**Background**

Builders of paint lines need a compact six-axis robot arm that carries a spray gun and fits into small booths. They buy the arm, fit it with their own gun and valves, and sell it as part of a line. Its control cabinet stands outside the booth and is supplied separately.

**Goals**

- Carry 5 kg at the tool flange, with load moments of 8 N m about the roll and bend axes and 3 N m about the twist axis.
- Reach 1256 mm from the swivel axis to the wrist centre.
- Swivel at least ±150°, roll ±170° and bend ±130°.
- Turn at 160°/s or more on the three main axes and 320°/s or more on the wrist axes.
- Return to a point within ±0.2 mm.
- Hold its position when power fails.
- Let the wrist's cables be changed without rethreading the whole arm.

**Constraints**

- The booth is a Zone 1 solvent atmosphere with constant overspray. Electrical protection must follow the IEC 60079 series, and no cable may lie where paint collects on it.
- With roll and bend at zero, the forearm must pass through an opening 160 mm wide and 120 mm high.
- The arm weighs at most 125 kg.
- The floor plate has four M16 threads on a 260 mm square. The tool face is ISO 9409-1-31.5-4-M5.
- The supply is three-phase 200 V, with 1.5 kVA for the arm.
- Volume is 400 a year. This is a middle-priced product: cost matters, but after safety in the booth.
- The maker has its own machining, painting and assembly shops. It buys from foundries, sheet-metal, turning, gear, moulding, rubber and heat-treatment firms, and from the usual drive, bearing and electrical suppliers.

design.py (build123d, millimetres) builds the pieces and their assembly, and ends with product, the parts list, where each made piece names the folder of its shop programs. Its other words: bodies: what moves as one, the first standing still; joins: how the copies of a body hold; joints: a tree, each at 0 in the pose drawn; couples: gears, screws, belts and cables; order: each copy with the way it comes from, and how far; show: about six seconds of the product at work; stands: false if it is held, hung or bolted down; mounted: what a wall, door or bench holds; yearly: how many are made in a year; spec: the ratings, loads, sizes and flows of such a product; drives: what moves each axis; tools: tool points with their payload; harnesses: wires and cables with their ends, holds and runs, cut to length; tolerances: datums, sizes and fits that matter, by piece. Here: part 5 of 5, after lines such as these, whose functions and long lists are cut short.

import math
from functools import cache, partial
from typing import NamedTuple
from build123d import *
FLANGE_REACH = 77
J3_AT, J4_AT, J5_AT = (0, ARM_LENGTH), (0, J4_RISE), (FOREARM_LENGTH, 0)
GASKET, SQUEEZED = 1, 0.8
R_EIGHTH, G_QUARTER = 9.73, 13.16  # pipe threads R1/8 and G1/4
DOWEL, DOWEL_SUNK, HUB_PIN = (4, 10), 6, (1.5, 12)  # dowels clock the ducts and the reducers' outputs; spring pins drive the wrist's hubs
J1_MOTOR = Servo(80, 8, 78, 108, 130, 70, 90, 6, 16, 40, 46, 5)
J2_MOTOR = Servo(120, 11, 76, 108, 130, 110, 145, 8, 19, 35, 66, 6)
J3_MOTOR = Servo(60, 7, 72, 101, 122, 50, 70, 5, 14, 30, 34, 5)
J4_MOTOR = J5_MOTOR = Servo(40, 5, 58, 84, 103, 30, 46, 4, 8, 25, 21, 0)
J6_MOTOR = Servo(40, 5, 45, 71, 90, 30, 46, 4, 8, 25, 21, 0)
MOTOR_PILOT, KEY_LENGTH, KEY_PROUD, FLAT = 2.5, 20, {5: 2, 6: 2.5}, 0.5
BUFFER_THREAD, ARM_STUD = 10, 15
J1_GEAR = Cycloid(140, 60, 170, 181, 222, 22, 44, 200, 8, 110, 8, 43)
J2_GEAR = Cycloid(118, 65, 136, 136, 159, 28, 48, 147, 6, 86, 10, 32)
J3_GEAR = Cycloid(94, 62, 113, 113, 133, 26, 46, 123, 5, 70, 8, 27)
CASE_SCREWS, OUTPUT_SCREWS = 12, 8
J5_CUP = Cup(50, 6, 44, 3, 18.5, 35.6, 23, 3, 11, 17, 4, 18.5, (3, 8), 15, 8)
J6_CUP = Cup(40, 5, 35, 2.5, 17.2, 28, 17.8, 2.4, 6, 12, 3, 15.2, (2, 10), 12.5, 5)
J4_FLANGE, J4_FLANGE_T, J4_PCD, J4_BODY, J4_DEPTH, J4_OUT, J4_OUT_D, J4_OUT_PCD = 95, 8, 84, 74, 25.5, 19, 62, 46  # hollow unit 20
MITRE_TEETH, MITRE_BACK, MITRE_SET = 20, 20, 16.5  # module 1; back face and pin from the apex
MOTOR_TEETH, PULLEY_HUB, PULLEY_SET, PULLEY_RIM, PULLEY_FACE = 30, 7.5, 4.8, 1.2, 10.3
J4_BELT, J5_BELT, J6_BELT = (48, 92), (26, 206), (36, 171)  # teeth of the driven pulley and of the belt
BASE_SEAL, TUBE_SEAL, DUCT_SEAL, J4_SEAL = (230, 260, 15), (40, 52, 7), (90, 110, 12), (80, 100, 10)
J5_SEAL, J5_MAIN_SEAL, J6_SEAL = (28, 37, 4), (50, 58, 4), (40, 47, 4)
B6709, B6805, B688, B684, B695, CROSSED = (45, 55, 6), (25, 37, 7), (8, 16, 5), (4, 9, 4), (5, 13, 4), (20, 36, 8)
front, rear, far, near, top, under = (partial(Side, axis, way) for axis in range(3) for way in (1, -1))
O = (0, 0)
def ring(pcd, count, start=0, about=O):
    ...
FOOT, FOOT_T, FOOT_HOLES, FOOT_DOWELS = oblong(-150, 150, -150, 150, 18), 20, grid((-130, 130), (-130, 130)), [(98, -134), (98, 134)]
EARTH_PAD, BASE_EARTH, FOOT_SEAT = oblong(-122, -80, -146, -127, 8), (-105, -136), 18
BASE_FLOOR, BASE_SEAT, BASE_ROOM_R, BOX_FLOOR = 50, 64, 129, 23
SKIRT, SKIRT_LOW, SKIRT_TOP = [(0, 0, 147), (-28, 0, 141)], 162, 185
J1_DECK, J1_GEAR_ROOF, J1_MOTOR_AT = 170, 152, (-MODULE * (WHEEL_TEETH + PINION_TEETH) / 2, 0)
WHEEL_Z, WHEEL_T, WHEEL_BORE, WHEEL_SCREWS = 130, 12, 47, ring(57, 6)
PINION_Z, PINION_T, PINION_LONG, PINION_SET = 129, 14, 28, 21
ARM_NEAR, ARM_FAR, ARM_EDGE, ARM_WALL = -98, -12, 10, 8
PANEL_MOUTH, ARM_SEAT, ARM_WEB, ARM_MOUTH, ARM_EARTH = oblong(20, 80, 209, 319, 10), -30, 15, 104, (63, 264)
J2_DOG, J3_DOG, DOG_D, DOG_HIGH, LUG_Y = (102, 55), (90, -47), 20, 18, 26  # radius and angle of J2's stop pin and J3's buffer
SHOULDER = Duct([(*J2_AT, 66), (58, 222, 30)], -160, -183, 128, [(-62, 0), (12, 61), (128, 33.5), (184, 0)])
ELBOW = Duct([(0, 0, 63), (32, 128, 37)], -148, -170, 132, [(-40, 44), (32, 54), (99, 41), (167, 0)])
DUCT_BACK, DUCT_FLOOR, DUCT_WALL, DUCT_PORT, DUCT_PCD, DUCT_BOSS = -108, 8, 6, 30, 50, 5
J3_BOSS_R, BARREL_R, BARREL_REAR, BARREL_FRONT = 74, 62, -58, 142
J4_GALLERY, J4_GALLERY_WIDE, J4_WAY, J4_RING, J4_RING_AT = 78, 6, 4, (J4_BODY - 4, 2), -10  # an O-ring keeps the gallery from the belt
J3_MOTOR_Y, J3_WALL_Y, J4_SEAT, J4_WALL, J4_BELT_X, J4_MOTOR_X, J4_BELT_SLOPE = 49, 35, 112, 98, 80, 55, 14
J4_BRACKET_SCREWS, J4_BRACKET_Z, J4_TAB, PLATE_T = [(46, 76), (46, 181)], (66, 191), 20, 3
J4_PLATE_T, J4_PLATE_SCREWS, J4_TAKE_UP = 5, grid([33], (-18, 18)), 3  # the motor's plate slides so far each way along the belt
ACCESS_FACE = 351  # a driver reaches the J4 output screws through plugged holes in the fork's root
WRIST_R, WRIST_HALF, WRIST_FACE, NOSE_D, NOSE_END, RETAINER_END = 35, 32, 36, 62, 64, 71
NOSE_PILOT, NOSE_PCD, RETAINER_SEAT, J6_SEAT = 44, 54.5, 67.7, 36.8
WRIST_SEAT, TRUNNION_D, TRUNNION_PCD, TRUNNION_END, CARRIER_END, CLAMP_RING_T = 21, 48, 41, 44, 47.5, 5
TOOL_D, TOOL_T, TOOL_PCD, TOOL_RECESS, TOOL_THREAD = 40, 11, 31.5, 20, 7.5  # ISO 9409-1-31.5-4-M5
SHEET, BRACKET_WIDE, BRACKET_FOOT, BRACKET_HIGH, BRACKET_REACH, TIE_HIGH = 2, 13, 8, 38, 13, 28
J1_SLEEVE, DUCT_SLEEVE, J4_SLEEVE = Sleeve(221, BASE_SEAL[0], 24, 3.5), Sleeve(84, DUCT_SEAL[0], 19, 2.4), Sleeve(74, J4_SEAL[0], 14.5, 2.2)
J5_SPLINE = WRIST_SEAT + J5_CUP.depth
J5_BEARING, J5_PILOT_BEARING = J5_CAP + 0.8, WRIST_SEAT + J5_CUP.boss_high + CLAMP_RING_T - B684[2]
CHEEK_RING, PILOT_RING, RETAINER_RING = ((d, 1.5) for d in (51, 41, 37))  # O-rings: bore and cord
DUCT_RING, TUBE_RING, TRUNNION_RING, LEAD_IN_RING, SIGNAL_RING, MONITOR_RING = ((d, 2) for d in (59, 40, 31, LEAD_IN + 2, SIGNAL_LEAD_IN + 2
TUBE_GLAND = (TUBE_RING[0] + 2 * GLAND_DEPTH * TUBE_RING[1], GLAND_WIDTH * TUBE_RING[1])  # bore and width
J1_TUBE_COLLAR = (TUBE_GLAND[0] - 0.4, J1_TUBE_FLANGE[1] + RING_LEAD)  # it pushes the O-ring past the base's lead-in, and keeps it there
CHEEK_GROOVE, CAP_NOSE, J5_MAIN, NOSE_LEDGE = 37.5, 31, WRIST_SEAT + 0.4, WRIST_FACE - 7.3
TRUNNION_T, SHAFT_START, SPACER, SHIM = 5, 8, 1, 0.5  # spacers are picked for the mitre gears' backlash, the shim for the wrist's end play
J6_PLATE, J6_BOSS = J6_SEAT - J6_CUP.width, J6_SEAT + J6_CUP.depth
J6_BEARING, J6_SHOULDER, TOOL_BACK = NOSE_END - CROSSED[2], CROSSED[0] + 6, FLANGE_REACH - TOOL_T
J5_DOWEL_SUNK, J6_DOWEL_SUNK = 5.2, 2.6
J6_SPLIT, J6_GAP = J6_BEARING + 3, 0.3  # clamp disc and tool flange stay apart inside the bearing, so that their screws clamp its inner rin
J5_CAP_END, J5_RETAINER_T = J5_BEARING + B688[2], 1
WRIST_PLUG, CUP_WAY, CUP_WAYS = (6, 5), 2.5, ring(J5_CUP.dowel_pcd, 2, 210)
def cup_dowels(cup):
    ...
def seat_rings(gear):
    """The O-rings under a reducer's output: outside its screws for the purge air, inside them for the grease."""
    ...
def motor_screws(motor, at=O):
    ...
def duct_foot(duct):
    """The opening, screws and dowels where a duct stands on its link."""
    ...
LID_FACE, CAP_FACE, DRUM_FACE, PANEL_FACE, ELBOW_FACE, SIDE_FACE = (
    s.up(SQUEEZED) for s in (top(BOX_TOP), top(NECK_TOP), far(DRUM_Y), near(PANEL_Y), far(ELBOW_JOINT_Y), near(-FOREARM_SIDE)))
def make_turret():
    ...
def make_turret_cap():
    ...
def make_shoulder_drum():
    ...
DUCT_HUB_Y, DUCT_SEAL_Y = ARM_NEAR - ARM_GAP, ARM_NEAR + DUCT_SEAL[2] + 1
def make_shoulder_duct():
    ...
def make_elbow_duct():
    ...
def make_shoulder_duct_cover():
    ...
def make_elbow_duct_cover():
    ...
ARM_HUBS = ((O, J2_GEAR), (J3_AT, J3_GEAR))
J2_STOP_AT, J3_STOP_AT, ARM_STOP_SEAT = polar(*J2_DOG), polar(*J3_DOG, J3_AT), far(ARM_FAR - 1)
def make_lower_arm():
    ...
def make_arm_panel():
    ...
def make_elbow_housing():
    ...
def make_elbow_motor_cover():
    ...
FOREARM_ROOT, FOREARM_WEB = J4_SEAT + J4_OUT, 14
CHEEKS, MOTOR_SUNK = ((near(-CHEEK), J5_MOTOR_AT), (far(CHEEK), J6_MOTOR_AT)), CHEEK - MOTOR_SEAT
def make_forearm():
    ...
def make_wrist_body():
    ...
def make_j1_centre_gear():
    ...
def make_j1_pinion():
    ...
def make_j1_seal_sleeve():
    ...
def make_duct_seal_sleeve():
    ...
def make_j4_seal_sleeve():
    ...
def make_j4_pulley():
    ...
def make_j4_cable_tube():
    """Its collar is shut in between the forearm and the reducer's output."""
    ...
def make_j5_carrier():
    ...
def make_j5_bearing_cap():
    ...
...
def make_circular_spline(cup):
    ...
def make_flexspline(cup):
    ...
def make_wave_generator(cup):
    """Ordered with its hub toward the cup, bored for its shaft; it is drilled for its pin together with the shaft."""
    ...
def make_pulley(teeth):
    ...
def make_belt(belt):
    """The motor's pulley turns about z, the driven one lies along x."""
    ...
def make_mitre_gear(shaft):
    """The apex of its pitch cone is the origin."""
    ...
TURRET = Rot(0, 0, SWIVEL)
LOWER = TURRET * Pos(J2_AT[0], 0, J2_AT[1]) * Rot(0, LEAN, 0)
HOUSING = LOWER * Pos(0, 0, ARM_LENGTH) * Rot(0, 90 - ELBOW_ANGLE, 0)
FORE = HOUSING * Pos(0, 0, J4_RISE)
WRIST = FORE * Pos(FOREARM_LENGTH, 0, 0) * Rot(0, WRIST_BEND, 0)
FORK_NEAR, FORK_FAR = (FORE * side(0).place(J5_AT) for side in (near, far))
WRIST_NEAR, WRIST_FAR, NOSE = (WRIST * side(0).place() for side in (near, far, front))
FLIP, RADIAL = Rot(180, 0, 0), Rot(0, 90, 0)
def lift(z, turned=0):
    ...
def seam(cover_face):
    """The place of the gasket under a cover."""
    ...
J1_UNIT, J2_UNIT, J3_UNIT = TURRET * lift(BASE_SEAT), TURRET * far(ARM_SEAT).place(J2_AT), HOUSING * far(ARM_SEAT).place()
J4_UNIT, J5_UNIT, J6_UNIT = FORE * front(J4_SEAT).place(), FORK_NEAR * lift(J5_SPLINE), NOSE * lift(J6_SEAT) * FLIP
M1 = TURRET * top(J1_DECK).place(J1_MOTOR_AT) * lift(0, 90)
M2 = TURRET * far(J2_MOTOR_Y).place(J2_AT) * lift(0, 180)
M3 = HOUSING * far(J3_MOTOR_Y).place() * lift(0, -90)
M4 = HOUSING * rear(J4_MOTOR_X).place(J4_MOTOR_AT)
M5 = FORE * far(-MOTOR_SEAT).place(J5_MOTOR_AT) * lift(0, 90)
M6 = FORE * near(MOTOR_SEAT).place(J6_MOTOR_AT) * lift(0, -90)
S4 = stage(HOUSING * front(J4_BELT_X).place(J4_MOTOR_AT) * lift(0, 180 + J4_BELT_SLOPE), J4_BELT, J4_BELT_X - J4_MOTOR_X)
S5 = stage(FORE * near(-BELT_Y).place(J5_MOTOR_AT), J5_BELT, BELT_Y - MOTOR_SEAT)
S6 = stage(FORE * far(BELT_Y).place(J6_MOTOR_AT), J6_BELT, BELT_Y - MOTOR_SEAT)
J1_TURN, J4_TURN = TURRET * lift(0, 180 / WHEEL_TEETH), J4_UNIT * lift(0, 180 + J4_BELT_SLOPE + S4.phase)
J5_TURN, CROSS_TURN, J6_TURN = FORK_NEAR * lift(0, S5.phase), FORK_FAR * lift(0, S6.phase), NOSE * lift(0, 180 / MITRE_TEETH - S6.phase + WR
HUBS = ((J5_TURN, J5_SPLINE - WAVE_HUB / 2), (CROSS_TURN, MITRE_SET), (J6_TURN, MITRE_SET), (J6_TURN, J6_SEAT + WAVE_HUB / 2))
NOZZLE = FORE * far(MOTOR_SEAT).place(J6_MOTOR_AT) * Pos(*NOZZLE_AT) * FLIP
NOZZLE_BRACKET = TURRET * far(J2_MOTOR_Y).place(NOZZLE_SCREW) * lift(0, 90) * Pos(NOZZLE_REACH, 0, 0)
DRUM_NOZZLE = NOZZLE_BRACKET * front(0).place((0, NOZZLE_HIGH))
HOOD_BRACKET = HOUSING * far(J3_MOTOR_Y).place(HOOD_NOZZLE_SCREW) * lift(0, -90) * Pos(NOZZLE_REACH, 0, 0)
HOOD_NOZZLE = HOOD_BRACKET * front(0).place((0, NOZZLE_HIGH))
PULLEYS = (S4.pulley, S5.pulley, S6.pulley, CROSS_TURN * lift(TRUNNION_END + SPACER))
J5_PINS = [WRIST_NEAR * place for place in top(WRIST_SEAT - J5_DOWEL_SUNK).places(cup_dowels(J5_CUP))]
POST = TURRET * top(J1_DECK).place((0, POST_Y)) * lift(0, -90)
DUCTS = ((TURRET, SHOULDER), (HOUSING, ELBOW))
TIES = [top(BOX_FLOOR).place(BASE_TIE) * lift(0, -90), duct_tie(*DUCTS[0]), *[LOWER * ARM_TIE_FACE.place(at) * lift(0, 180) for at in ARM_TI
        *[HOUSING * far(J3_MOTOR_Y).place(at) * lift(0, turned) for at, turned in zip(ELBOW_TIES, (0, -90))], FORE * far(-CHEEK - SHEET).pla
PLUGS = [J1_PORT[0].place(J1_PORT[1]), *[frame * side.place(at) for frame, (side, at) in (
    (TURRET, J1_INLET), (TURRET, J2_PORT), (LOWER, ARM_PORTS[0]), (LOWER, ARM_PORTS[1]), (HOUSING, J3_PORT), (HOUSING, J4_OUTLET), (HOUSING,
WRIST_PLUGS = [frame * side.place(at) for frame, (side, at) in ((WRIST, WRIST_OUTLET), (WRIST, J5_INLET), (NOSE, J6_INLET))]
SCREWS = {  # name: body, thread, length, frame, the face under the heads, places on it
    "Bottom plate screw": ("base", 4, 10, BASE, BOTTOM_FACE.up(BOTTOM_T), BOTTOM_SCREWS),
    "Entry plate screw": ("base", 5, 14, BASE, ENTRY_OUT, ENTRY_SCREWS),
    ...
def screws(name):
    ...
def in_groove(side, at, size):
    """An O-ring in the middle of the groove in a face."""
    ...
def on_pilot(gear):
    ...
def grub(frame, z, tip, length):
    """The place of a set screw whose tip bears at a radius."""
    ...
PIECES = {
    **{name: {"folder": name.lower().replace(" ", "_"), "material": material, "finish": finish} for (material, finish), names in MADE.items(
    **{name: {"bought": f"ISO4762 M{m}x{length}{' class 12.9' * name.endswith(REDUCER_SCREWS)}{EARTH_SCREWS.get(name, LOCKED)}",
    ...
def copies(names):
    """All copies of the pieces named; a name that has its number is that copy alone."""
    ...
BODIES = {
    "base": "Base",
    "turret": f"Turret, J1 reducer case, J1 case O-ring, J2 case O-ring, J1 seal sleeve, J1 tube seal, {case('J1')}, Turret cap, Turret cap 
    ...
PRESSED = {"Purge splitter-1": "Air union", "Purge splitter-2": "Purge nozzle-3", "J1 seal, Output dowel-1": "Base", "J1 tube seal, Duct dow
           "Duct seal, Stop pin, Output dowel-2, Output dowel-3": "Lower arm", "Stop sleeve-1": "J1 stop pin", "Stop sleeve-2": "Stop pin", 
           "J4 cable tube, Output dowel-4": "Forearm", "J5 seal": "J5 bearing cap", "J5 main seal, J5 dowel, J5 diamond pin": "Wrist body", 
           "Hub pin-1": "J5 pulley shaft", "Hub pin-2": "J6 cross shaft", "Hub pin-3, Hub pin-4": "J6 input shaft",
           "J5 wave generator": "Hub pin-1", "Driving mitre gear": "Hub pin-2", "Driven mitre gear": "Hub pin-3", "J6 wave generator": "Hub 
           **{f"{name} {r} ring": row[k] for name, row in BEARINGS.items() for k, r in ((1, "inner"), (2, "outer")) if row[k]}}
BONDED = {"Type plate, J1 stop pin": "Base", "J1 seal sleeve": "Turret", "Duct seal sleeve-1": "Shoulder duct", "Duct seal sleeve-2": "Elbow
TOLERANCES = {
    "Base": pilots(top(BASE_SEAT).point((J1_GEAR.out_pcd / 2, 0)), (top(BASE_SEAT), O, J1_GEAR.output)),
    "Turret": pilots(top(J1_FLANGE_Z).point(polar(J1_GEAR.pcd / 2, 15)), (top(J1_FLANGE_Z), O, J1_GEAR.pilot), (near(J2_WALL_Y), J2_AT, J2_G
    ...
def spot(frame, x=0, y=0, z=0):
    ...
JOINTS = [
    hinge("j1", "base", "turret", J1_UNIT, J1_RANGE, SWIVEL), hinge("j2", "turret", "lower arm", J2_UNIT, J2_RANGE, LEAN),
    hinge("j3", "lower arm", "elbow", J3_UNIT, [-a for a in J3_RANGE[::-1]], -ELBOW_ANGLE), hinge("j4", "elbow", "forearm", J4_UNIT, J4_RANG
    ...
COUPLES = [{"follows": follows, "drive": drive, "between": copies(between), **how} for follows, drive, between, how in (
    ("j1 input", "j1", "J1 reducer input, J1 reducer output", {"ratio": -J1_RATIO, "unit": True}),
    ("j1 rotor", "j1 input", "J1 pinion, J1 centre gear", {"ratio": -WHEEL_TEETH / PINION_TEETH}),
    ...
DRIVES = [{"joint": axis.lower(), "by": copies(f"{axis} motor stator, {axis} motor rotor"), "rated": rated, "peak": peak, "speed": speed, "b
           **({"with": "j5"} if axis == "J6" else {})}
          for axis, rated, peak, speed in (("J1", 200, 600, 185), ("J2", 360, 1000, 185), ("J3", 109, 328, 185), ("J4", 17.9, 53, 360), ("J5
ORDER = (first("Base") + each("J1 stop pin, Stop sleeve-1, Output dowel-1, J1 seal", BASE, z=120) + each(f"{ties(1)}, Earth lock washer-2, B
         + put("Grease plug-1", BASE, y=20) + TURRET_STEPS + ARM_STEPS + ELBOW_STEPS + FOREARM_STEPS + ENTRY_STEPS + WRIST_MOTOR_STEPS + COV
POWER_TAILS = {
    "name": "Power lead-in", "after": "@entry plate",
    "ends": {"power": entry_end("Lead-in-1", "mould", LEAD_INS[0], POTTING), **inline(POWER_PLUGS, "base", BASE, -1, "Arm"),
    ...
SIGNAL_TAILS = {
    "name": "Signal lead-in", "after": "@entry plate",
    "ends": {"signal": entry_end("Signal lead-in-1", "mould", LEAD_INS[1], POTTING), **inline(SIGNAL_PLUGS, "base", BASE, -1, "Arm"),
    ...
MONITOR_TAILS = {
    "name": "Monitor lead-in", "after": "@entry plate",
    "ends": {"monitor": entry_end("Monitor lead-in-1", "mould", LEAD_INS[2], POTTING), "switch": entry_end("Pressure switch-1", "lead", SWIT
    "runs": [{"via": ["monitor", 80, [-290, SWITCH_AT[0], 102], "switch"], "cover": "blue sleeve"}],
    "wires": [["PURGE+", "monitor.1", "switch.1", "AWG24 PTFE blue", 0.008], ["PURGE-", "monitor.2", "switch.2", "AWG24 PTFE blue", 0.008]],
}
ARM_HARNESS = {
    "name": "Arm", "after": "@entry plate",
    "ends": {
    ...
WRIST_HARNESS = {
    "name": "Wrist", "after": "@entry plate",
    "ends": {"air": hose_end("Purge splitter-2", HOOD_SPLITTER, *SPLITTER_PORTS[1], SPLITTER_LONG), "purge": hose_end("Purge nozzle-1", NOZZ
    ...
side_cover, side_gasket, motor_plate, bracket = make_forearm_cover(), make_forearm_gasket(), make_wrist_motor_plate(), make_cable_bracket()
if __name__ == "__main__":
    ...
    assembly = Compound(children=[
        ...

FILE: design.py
        lift(J1_TUBE_COLLAR[1] + TUBE_GLAND[1] / 2) * make_o_ring(*TUBE_RING),  # J1 tube O-ring-1
        lift(BASE_SEAT) * make_cycloid_output(J1_GEAR),  # J1 reducer output-1
        J1_UNIT * make_cycloid_case(J1_GEAR),  # J1 reducer case-1
        J1_UNIT * on_pilot(J1_GEAR),  # J1 case O-ring-1
        J1_TURN * lift(BASE_SEAT) * make_hollow_input(),  # J1 reducer input-1
        J1_TURN * lift(WHEEL_Z) * make_j1_centre_gear(),  # J1 centre gear-1
        M1 * lift(PINION_Z - J1_DECK) * make_j1_pinion(),  # J1 pinion-1
        M1 * key_place(J1_MOTOR) * make_key(J1_MOTOR.key),  # J1 key-1
        grub(M1, PINION_Z + PINION_SET - J1_DECK, J1_MOTOR.shaft / 2 + KEY_PROUD[J1_MOTOR.key], 5) * make_set_screw(5, 5),  # Pinion set screw-1
        M1 * make_stator(J1_MOTOR),  # J1 motor stator-1
        M1 * make_rotor(J1_MOTOR),  # J1 motor rotor-1
        M1 * make_brake(J1_MOTOR),  # J1 motor brake-1
        M1 * make_encoder(J1_MOTOR),  # J1 motor encoder-1
        TURRET * under(SKIRT_LOW).place() * make_j1_seal_sleeve(),  # J1 seal sleeve-1
        TURRET * make_turret(),  # Turret-1
        *[TURRET * side(J1_DECK - TUBE_SEAL[2]).place() * make_shaft_seal(*TUBE_SEAL) for side in (under, top)],  # J1 tube seal
        POST * make_cable_post(),  # Cable post-1
        TURRET * make_turret_cap(),  # Turret cap-1
        TURRET * seam(CAP_FACE) * make_turret_cap_gasket(),  # Turret cap gasket-1
        TURRET * make_shoulder_drum(),  # Shoulder drum-1
        TURRET * seam(DRUM_FACE) * make_shoulder_drum_gasket(),  # Shoulder drum gasket-1
        TURRET * make_shoulder_duct(),  # Shoulder duct-1
        TURRET * make_shoulder_duct_cover(),  # Shoulder duct cover-1
        TURRET * seam(near(SHOULDER.face - SQUEEZED)) * make_shoulder_duct_gasket(),  # Shoulder duct gasket-1
        HOUSING * make_elbow_duct(),  # Elbow duct-1
        HOUSING * make_elbow_duct_cover(),  # Elbow duct cover-1
        HOUSING * seam(near(ELBOW.face - SQUEEZED)) * make_elbow_duct_gasket(),  # Elbow duct gasket-1
        *[frame * in_groove(near(DUCT_BACK), duct_foot(duct)[0], DUCT_RING) for frame, duct in DUCTS],  # Duct O-ring
        *[frame * near(DUCT_BACK + DOWEL_SUNK).place(at) * make_dowel(*DOWEL) for frame, duct in DUCTS for at in duct_foot(duct)[2]],  # Duct dowel
        *[frame * far(DUCT_HUB_Y).place(duct.shape[0]) * make_duct_seal_sleeve() for frame, duct in DUCTS],  # Duct seal sleeve
        J2_UNIT * make_cycloid_case(J2_GEAR),  # J2 reducer case-1
        J2_UNIT * on_pilot(J2_GEAR),  # J2 case O-ring-1
        LOWER * far(ARM_SEAT).place() * make_cycloid_output(J2_GEAR),  # J2 reducer output-1
        LOWER * in_groove(far(ARM_SEAT), O, seat_rings(J2_GEAR)[0]),  # J2 outer O-ring-1
        LOWER * in_groove(far(ARM_SEAT), O, seat_rings(J2_GEAR)[1]),  # J2 inner O-ring-1
        M2 * make_input_gear(J2_GEAR, J2_MOTOR),  # J2 reducer input-1
        M2 * key_place(J2_MOTOR) * make_key(J2_MOTOR.key),  # J2 key-1
        M2 * make_stator(J2_MOTOR),  # J2 motor stator-1
        M2 * make_rotor(J2_MOTOR),  # J2 motor rotor-1
        M2 * make_brake(J2_MOTOR),  # J2 motor brake-1
        M2 * make_encoder(J2_MOTOR),  # J2 motor encoder-1
        J3_UNIT * make_cycloid_case(J3_GEAR),  # J3 reducer case-1
        J3_UNIT * on_pilot(J3_GEAR),  # J3 case O-ring-1
        LOWER * far(ARM_SEAT).place(J3_AT) * make_cycloid_output(J3_GEAR),  # J3 reducer output-1
        LOWER * in_groove(far(ARM_SEAT), J3_AT, seat_rings(J3_GEAR)[0]),  # J3 outer O-ring-1
        LOWER * in_groove(far(ARM_SEAT), J3_AT, seat_rings(J3_GEAR)[1]),  # J3 inner O-ring-1
        M3 * make_input_gear(J3_GEAR, J3_MOTOR),  # J3 reducer input-1
        M3 * key_place(J3_MOTOR) * make_key(J3_MOTOR.key),  # J3 key-1
        M3 * make_stator(J3_MOTOR),  # J3 motor stator-1
        M3 * make_rotor(J3_MOTOR),  # J3 motor rotor-1
        M3 * make_brake(J3_MOTOR),  # J3 motor brake-1
        M3 * make_encoder(J3_MOTOR),  # J3 motor encoder-1
        LOWER * make_lower_arm(),  # Lower arm-1
        LOWER * make_arm_panel(),  # Arm panel-1
        LOWER * seam(PANEL_FACE) * make_arm_panel_gasket(),  # Arm panel gasket-1
        *[LOWER * far(ARM_NEAR + 1).place(at) * make_shaft_seal(*DUCT_SEAL) for at, _ in ARM_HUBS],  # Duct seal
        LOWER * ARM_STOP_SEAT.place(J3_STOP_AT) * make_buffer(DOG_D, DOG_HIGH, ARM_STUD),  # Arm buffer-1
        HOUSING * make_elbow_housing(),  # Elbow housing-1
        HOUSING * make_elbow_motor_cover(),  # Elbow motor cover-1
        HOUSING * seam(ELBOW_FACE) * make_elbow_cover_gasket(),  # Elbow cover gasket-1
        J4_UNIT * make_hollow_unit_housing(),  # J4 reducer case-1
        J4_UNIT * lift(J4_RING_AT) * make_o_ring(*J4_RING),  # J4 case O-ring-1
        J4_UNIT * make_hollow_unit_output(),  # J4 reducer output-1

        J4_TURN * make_hollow_unit_input(),  # J4 reducer input-1
        J4_TURN * lift(J4_BELT_X - J4_SEAT) * make_j4_pulley(),  # J4 pulley-1
        HOUSING * far(J3_MOTOR_Y).place((J4_MOTOR_X + J4_PLATE_T + PLATE_T, 0)) * make_j4_motor_bracket(),  # J4 motor bracket-1
        M4 * lift(-J4_PLATE_T) * make_j4_motor_plate(),  # J4 motor plate-1
        FORE * rear(BARREL_FRONT).place() * make_shaft_seal(*J4_SEAL),  # J4 seal-1
        M4 * make_stator(J4_MOTOR),  # J4 motor stator-1
        S4.rotor * make_rotor(J4_MOTOR),  # J4 motor rotor-1
        M4 * make_brake(J4_MOTOR),  # J4 motor brake-1
        M4 * make_encoder(J4_MOTOR),  # J4 motor encoder-1
        S4.belt * make_belt(J4_BELT),  # J4 belt-1
        M5 * make_stator(J5_MOTOR),  # J5 motor stator-1
        S5.rotor * make_rotor(J5_MOTOR),  # J5 motor rotor-1
        M5 * make_brake(J5_MOTOR),  # J5 motor brake-1
        M5 * make_encoder(J5_MOTOR),  # J5 motor encoder-1
        S5.belt * make_belt(J5_BELT),  # J5 belt-1
        M6 * make_stator(J6_MOTOR),  # J6 motor stator-1
        S6.rotor * make_rotor(J6_MOTOR),  # J6 motor rotor-1
        M6 * make_brake(J6_MOTOR),  # J6 motor brake-1
        M6 * make_encoder(J6_MOTOR),  # J6 motor encoder-1
        S6.belt * make_belt(J6_BELT),  # J6 belt-1
        *[s.pulley * make_pulley(MOTOR_TEETH) for s in (S4, S5, S6)],  # Motor pulley
        *[frame * place * make_lock_nut() for frame in (M5, M6) for place in under(-PLATE_T).places(motor_screws(J5_MOTOR))],  # Motor nut
        *[grub(place * lift(0, turned), PULLEY_SET, J5_MOTOR.shaft / 2 - sunk_by, 6) * make_set_screw(4, 6) for place in PULLEYS for turned, sunk_by in ((0, FLAT), (90, 0))],  # Pulley set screw
        FORE * make_forearm(),  # Forearm-1
        FORE * front(0).place() * make_j4_cable_tube(),  # J4 cable tube-1
        FORE * rear(FOREARM_ROOT - 2 + J4_SLEEVE.length).place() * make_j4_seal_sleeve(),  # J4 seal sleeve-1
        *[FORE * place * make_set_screw(R_EIGHTH, 8, 5) for place in front(ACCESS_FACE).places(ring(J4_OUT_PCD, OUTPUT_SCREWS))],  # Access plug
        *[place * side_cover for place in (FORE, FORE * FLIP)],  # Forearm cover
        *[place * seam(SIDE_FACE) * side_gasket for place in (FORE, FORE * FLIP)],  # Forearm gasket
        *[FORE * cheek.place(at, -MOTOR_SUNK) * motor_plate for cheek, at in CHEEKS],  # Wrist motor plate
        *[place * make_purge_nozzle() for place in (NOZZLE, DRUM_NOZZLE, HOOD_NOZZLE)],  # Purge nozzle
        *[place * make_nozzle_bracket() for place in (NOZZLE_BRACKET, HOOD_BRACKET)],  # Nozzle bracket
        WRIST * make_wrist_body(),  # Wrist body-1
        FORK_NEAR * make_j5_carrier(),  # J5 carrier-1
        FORK_FAR * make_j5_bearing_cap(),  # J5 bearing cap-1
        *[place * lift(CHEEK_GROOVE) * make_o_ring(*CHEEK_RING) for place in (WRIST_NEAR, WRIST_FAR)],  # Cheek O-ring
        WRIST_NEAR * lift(WRIST_HALF) * FLIP * make_shaft_seal(*J5_MAIN_SEAL),  # J5 main seal-1
        J5_PINS[0] * make_dowel(*J5_CUP.dowel),  # J5 dowel-1
        J5_PINS[1] * make_diamond_pin(*J5_CUP.dowel, J5_DOWEL_SUNK),  # J5 diamond pin-1
        WRIST_NEAR * lift(J5_MAIN) * make_inner_ring(*B6709),  # J5 main bearing inner ring-1
        WRIST_NEAR * lift(J5_MAIN) * make_outer_ring(*B6709),  # J5 main bearing outer ring-1
        WRIST_FAR * lift(TRUNNION_END - B6805[2]) * make_inner_ring(*B6805),  # J5 far bearing inner ring-1
        WRIST_FAR * lift(TRUNNION_END - B6805[2]) * make_outer_ring(*B6805),  # J5 far bearing outer ring-1
        WRIST_FAR * lift(CAP_NOSE + 0.5) * make_shaft_seal(*J5_SEAL),  # J5 seal-1
        J5_UNIT * make_circular_spline(J5_CUP),  # J5 circular spline-1
        WRIST_NEAR * lift(J5_SPLINE) * make_flexspline(J5_CUP),  # J5 flexspline-1
        J5_TURN * lift(J5_SPLINE) * make_wave_generator(J5_CUP),  # J5 wave generator-1
        WRIST_NEAR * make_j5_clamp_ring(),  # J5 clamp ring-1
        FORK_NEAR * make_j5_input_cap(),  # J5 input cap-1
        J5_TURN * make_j5_pulley_shaft(),  # J5 pulley shaft-1
        WRIST_NEAR * lift(J5_PILOT_BEARING) * make_inner_ring(*B684),  # J5 pilot bearing inner ring-1
        WRIST_NEAR * lift(J5_PILOT_BEARING) * make_outer_ring(*B684),  # J5 pilot bearing outer ring-1
        WRIST_NEAR * lift(J5_BEARING) * make_inner_ring(*B688),  # J5 input bearing inner ring-1
        WRIST_NEAR * lift(J5_BEARING) * make_flanged_ring(*B688),  # J5 input bearing outer ring-1
        FORK_NEAR * lift(J5_CAP_END) * make_j5_bearing_retainer(),  # J5 bearing retainer-1
        *[place * make_ring(B688[0], B688[0] + 2, SPACER) for place in (J5_TURN * lift(J5_BEARING - SPACER), CROSS_TURN * lift(MITRE_BACK), CROSS_TURN * lift(TRUNNION_END))],  # Spacer ring
        WRIST_FAR * make_wrist_trunnion(),  # Wrist trunnion-1
        WRIST * in_groove(far(WRIST_SEAT), O, TRUNNION_RING),  # Trunnion O-ring-1
        WRIST_FAR * lift(TRUNNION_END - B6805[2] - SHIM) * make_ring(B6805[0] + 0.1, J5_SEAL[0], SHIM),  # J5 shim-1
        CROSS_TURN * make_j6_cross_shaft(),  # J6 cross shaft-1
        CROSS_TURN * lift(TRUNNION_END + SPACER) * make_pulley(J6_BELT[0]),  # J6 pulley-1
        *[WRIST_FAR * lift(z) * make_inner_ring(*B688) for z in (WRIST_SEAT, TRUNNION_END - B688[2])],  # Cross shaft bearing inner ring
        *[WRIST_FAR * lift(z) * make_outer_ring(*B688) for z in (WRIST_SEAT, TRUNNION_END - B688[2])],  # Cross shaft bearing outer ring
        CROSS_TURN * make_mitre_gear(B688[0]),  # Driving mitre gear-1
        J6_TURN * make_mitre_gear(J6_CUP.shaft),  # Driven mitre gear-1
        J6_TURN * make_j6_input_shaft(),  # J6 input shaft-1
        *[NOSE * lift(z) * make_inner_ring(*B695) for z in (MITRE_BACK + SPACER, J6_PLATE - 0.8 - B695[2])],  # J6 input bearing inner ring
        *[NOSE * lift(z) * make_outer_ring(*B695) for z in (MITRE_BACK + SPACER, J6_PLATE - 0.8 - B695[2])],  # J6 input bearing outer ring
        *[NOSE * lift(z) * make_ring(B695[0], B695[0] + 2, SPACER) for z in (MITRE_BACK, J6_PLATE - 0.8)],  # J6 spacer ring
        *[frame * lift(z) * RADIAL * make_spring_pin(*HUB_PIN) for frame, z in HUBS],  # Hub pin
        NOSE * make_j6_bearing_plate(),  # J6 bearing plate-1
        J6_UNIT * make_circular_spline(J6_CUP),  # J6 circular spline-1
        J6_UNIT * make_flexspline(J6_CUP),  # J6 flexspline-1
        J6_TURN * lift(J6_SEAT) * FLIP * make_wave_generator(J6_CUP),  # J6 wave generator-1
        NOSE * make_wrist_nose(),  # Wrist nose-1
        NOSE * in_groove(under(NOSE_LEDGE), O, PILOT_RING),  # Nose O-ring-1
        NOSE * in_groove(top(NOSE_END), O, RETAINER_RING),  # Retainer O-ring-1
        NOSE * lift(J6_BEARING) * make_crossed_ring(CROSSED[0], -0.05),  # J6 crossed roller inner ring-1
        NOSE * lift(J6_BEARING) * make_crossed_ring(CROSSED[1], 0.05),  # J6 crossed roller outer ring-1
        NOSE * make_j6_bearing_retainer(),  # J6 bearing retainer-1
        NOSE * lift(RETAINER_END) * FLIP * make_shaft_seal(*J6_SEAL),  # J6 seal-1
        *[NOSE * place * make_dowel(*J6_CUP.dowel) for place in under(J6_SPLIT + J6_GAP + J6_DOWEL_SUNK).places(cup_dowels(J6_CUP))],  # J6 dowel
        NOSE * make_j6_clamp_disc(),  # J6 clamp disc-1
        NOSE * make_tool_flange(),  # Tool flange-1
        *[place * Pos(BRACKET_REACH, 0, 0) * bracket for place in TIES],  # Cable bracket
        *[place * make_cap_screw(5, 8) for place in [tie * lift(SHEET) for tie in TIES[:-1]] + [TIES[-1] * FLIP]],  # Bracket screw
        *[place * make_set_screw(R_EIGHTH, 8, 5) for place in PLUGS],  # Grease plug
        *[place * make_set_screw(*WRIST_PLUG) for place in WRIST_PLUGS],  # Wrist grease plug
        *[place * make_cap_screw(16, FOOT_SEAT + 3) for place in top(FOOT_SEAT + 3).places(FOOT_HOLES)],  # Anchor bolt
        *screws("Bottom plate screw"),  # Bottom plate screw
        *screws("Entry plate screw"),  # Entry plate screw
        *screws("Shelf screw"),  # Shelf screw
        *screws("Earth screw"),  # Earth screw
        *screws("Base earth screw"),  # Base earth screw
        *screws("Arm earth screw"),  # Arm earth screw
        *screws("Board screw"),  # Board screw
        *screws("Box lid screw"),  # Box lid screw
        *screws("J1 tube screw"),  # J1 tube screw
        *screws("J1 output screw"),  # J1 output screw
        *screws("J1 case screw"),  # J1 case screw
        *screws("Cable post screw"),  # Cable post screw
        *screws("J1 gear screw"),  # J1 gear screw
        *screws("J1 motor screw"),  # J1 motor screw
        *screws("Turret cap screw"),  # Turret cap screw
        *screws("J2 case screw"),  # J2 case screw
        *screws("J2 motor screw"),  # J2 motor screw
        *screws("J2 end screw"),  # J2 end screw
        *screws("Nozzle bracket screw"),  # Nozzle bracket screw
        *screws("Drum screw"),  # Drum screw
        *screws("Shoulder duct screw"),  # Shoulder duct screw
        *screws("Shoulder duct cover screw"),  # Shoulder duct cover screw
        *screws("J2 output screw"),  # J2 output screw
        *screws("J3 output screw"),  # J3 output screw
        *screws("Arm panel screw"),  # Arm panel screw
        *screws("J3 case screw"),  # J3 case screw
        *screws("J3 motor screw"),  # J3 motor screw
        *screws("J3 end screw"),  # J3 end screw
        *screws("J4 case screw"),  # J4 case screw
        *screws("J4 pulley screw"),  # J4 pulley screw
        *screws("J4 motor screw"),  # J4 motor screw
        *screws("J4 bracket screw"),  # J4 bracket screw
        *screws("J4 plate screw"),  # J4 plate screw
        *screws("Hood nozzle screw"),  # Hood nozzle screw
        *screws("Elbow cover screw"),  # Elbow cover screw
        *screws("Elbow duct screw"),  # Elbow duct screw
        *screws("Elbow duct cover screw"),  # Elbow duct cover screw
        *screws("J4 output screw"),  # J4 output screw
        *screws("J5 motor screw"),  # J5 motor screw
        *screws("J6 motor screw"),  # J6 motor screw
        *screws("J5 plate screw"),  # J5 plate screw
        *screws("J6 plate screw"),  # J6 plate screw
        *screws("J5 carrier screw"),  # J5 carrier screw
        *screws("J5 cap screw"),  # J5 cap screw
        *screws("J5 spline screw"),  # J5 spline screw
        *screws("Near cover screw"),  # Near cover screw
        *screws("Far cover screw"),  # Far cover screw
        *screws("J5 output screw"),  # J5 output screw
        *screws("Trunnion screw"),  # Trunnion screw
        *screws("J6 spline screw"),  # J6 spline screw
        *screws("Nose screw"),  # Nose screw
        *screws("Retainer screw"),  # Retainer screw
        *screws("J6 output screw"),  # J6 output screw
    ])

product = {
    "name": "Six-axis industrial painting robot arm",
    "yearly": 400,
    "pieces": PIECES,
    "bodies": {body: copies(", ".join([names] + [name for name, row in SCREWS.items() if row[0] == body])) for body, names in BODIES.items()},
    "joins": [[copy, copies(host)[0], how] for how, table in (("press", PRESSED), ("glue", BONDED)) for names, host in table.items() for copy in copies(names)],
    "joints": JOINTS,
    "couples": COUPLES,
    "drives": DRIVES,
    "tools": [{"on": "Tool flange-1", "at": spot(WRIST, FLANGE_REACH), "payload_kg": 5}],
    "order": ORDER,
    "harnesses": [POWER_TAILS, SIGNAL_TAILS, MONITOR_TAILS, ARM_HARNESS, WRIST_HARNESS],
    "show": [
        {"move": {"j1": -26, "j2": 53, "j3": -42, "j4": -75, "j5": -30, "j6": 75}, "seconds": 1.3},
        {"move": {"j1": 34, "j2": 53, "j3": -42, "j4": -105, "j5": 30, "j6": 105}, "seconds": 1.1},
        {"move": {"j1": 34, "j2": 60, "j3": -24, "j4": -125, "j5": 36, "j6": 130}, "seconds": 0.5},
        {"move": {"j1": -26, "j2": 60, "j3": -24, "j4": -55, "j5": -36, "j6": 50}, "seconds": 1.1},
        {"move": {"j1": -26, "j2": 74, "j3": -16, "j4": -40, "j5": -52, "j6": 28}, "seconds": 0.5},
        {"move": {"j1": 34, "j2": 74, "j3": -16, "j4": 40, "j5": -52, "j6": -28}, "seconds": 1.1},
        {"move": {"j1": 70, "j2": 30, "j3": -30, "j4": 90, "j5": -70, "j6": -240}, "seconds": 1},
        {"move": {"j1": 0, "j2": 0, "j3": 0, "j4": 0, "j5": 0, "j6": 0}, "seconds": 1.2},
    ],
    "stands": False,
    "mounted": copies("Base, Anchor bolt"),
    "tolerances": TOLERANCES,
    "spec": {"grams": 110000, "volts": 200, "watts": 1500, "mates": [["Tool flange-1", f"PCD {TOOL_PCD}"], ["Base-1", f"holes {2 * FOOT_HOLES[-1][0]}"]]},
}
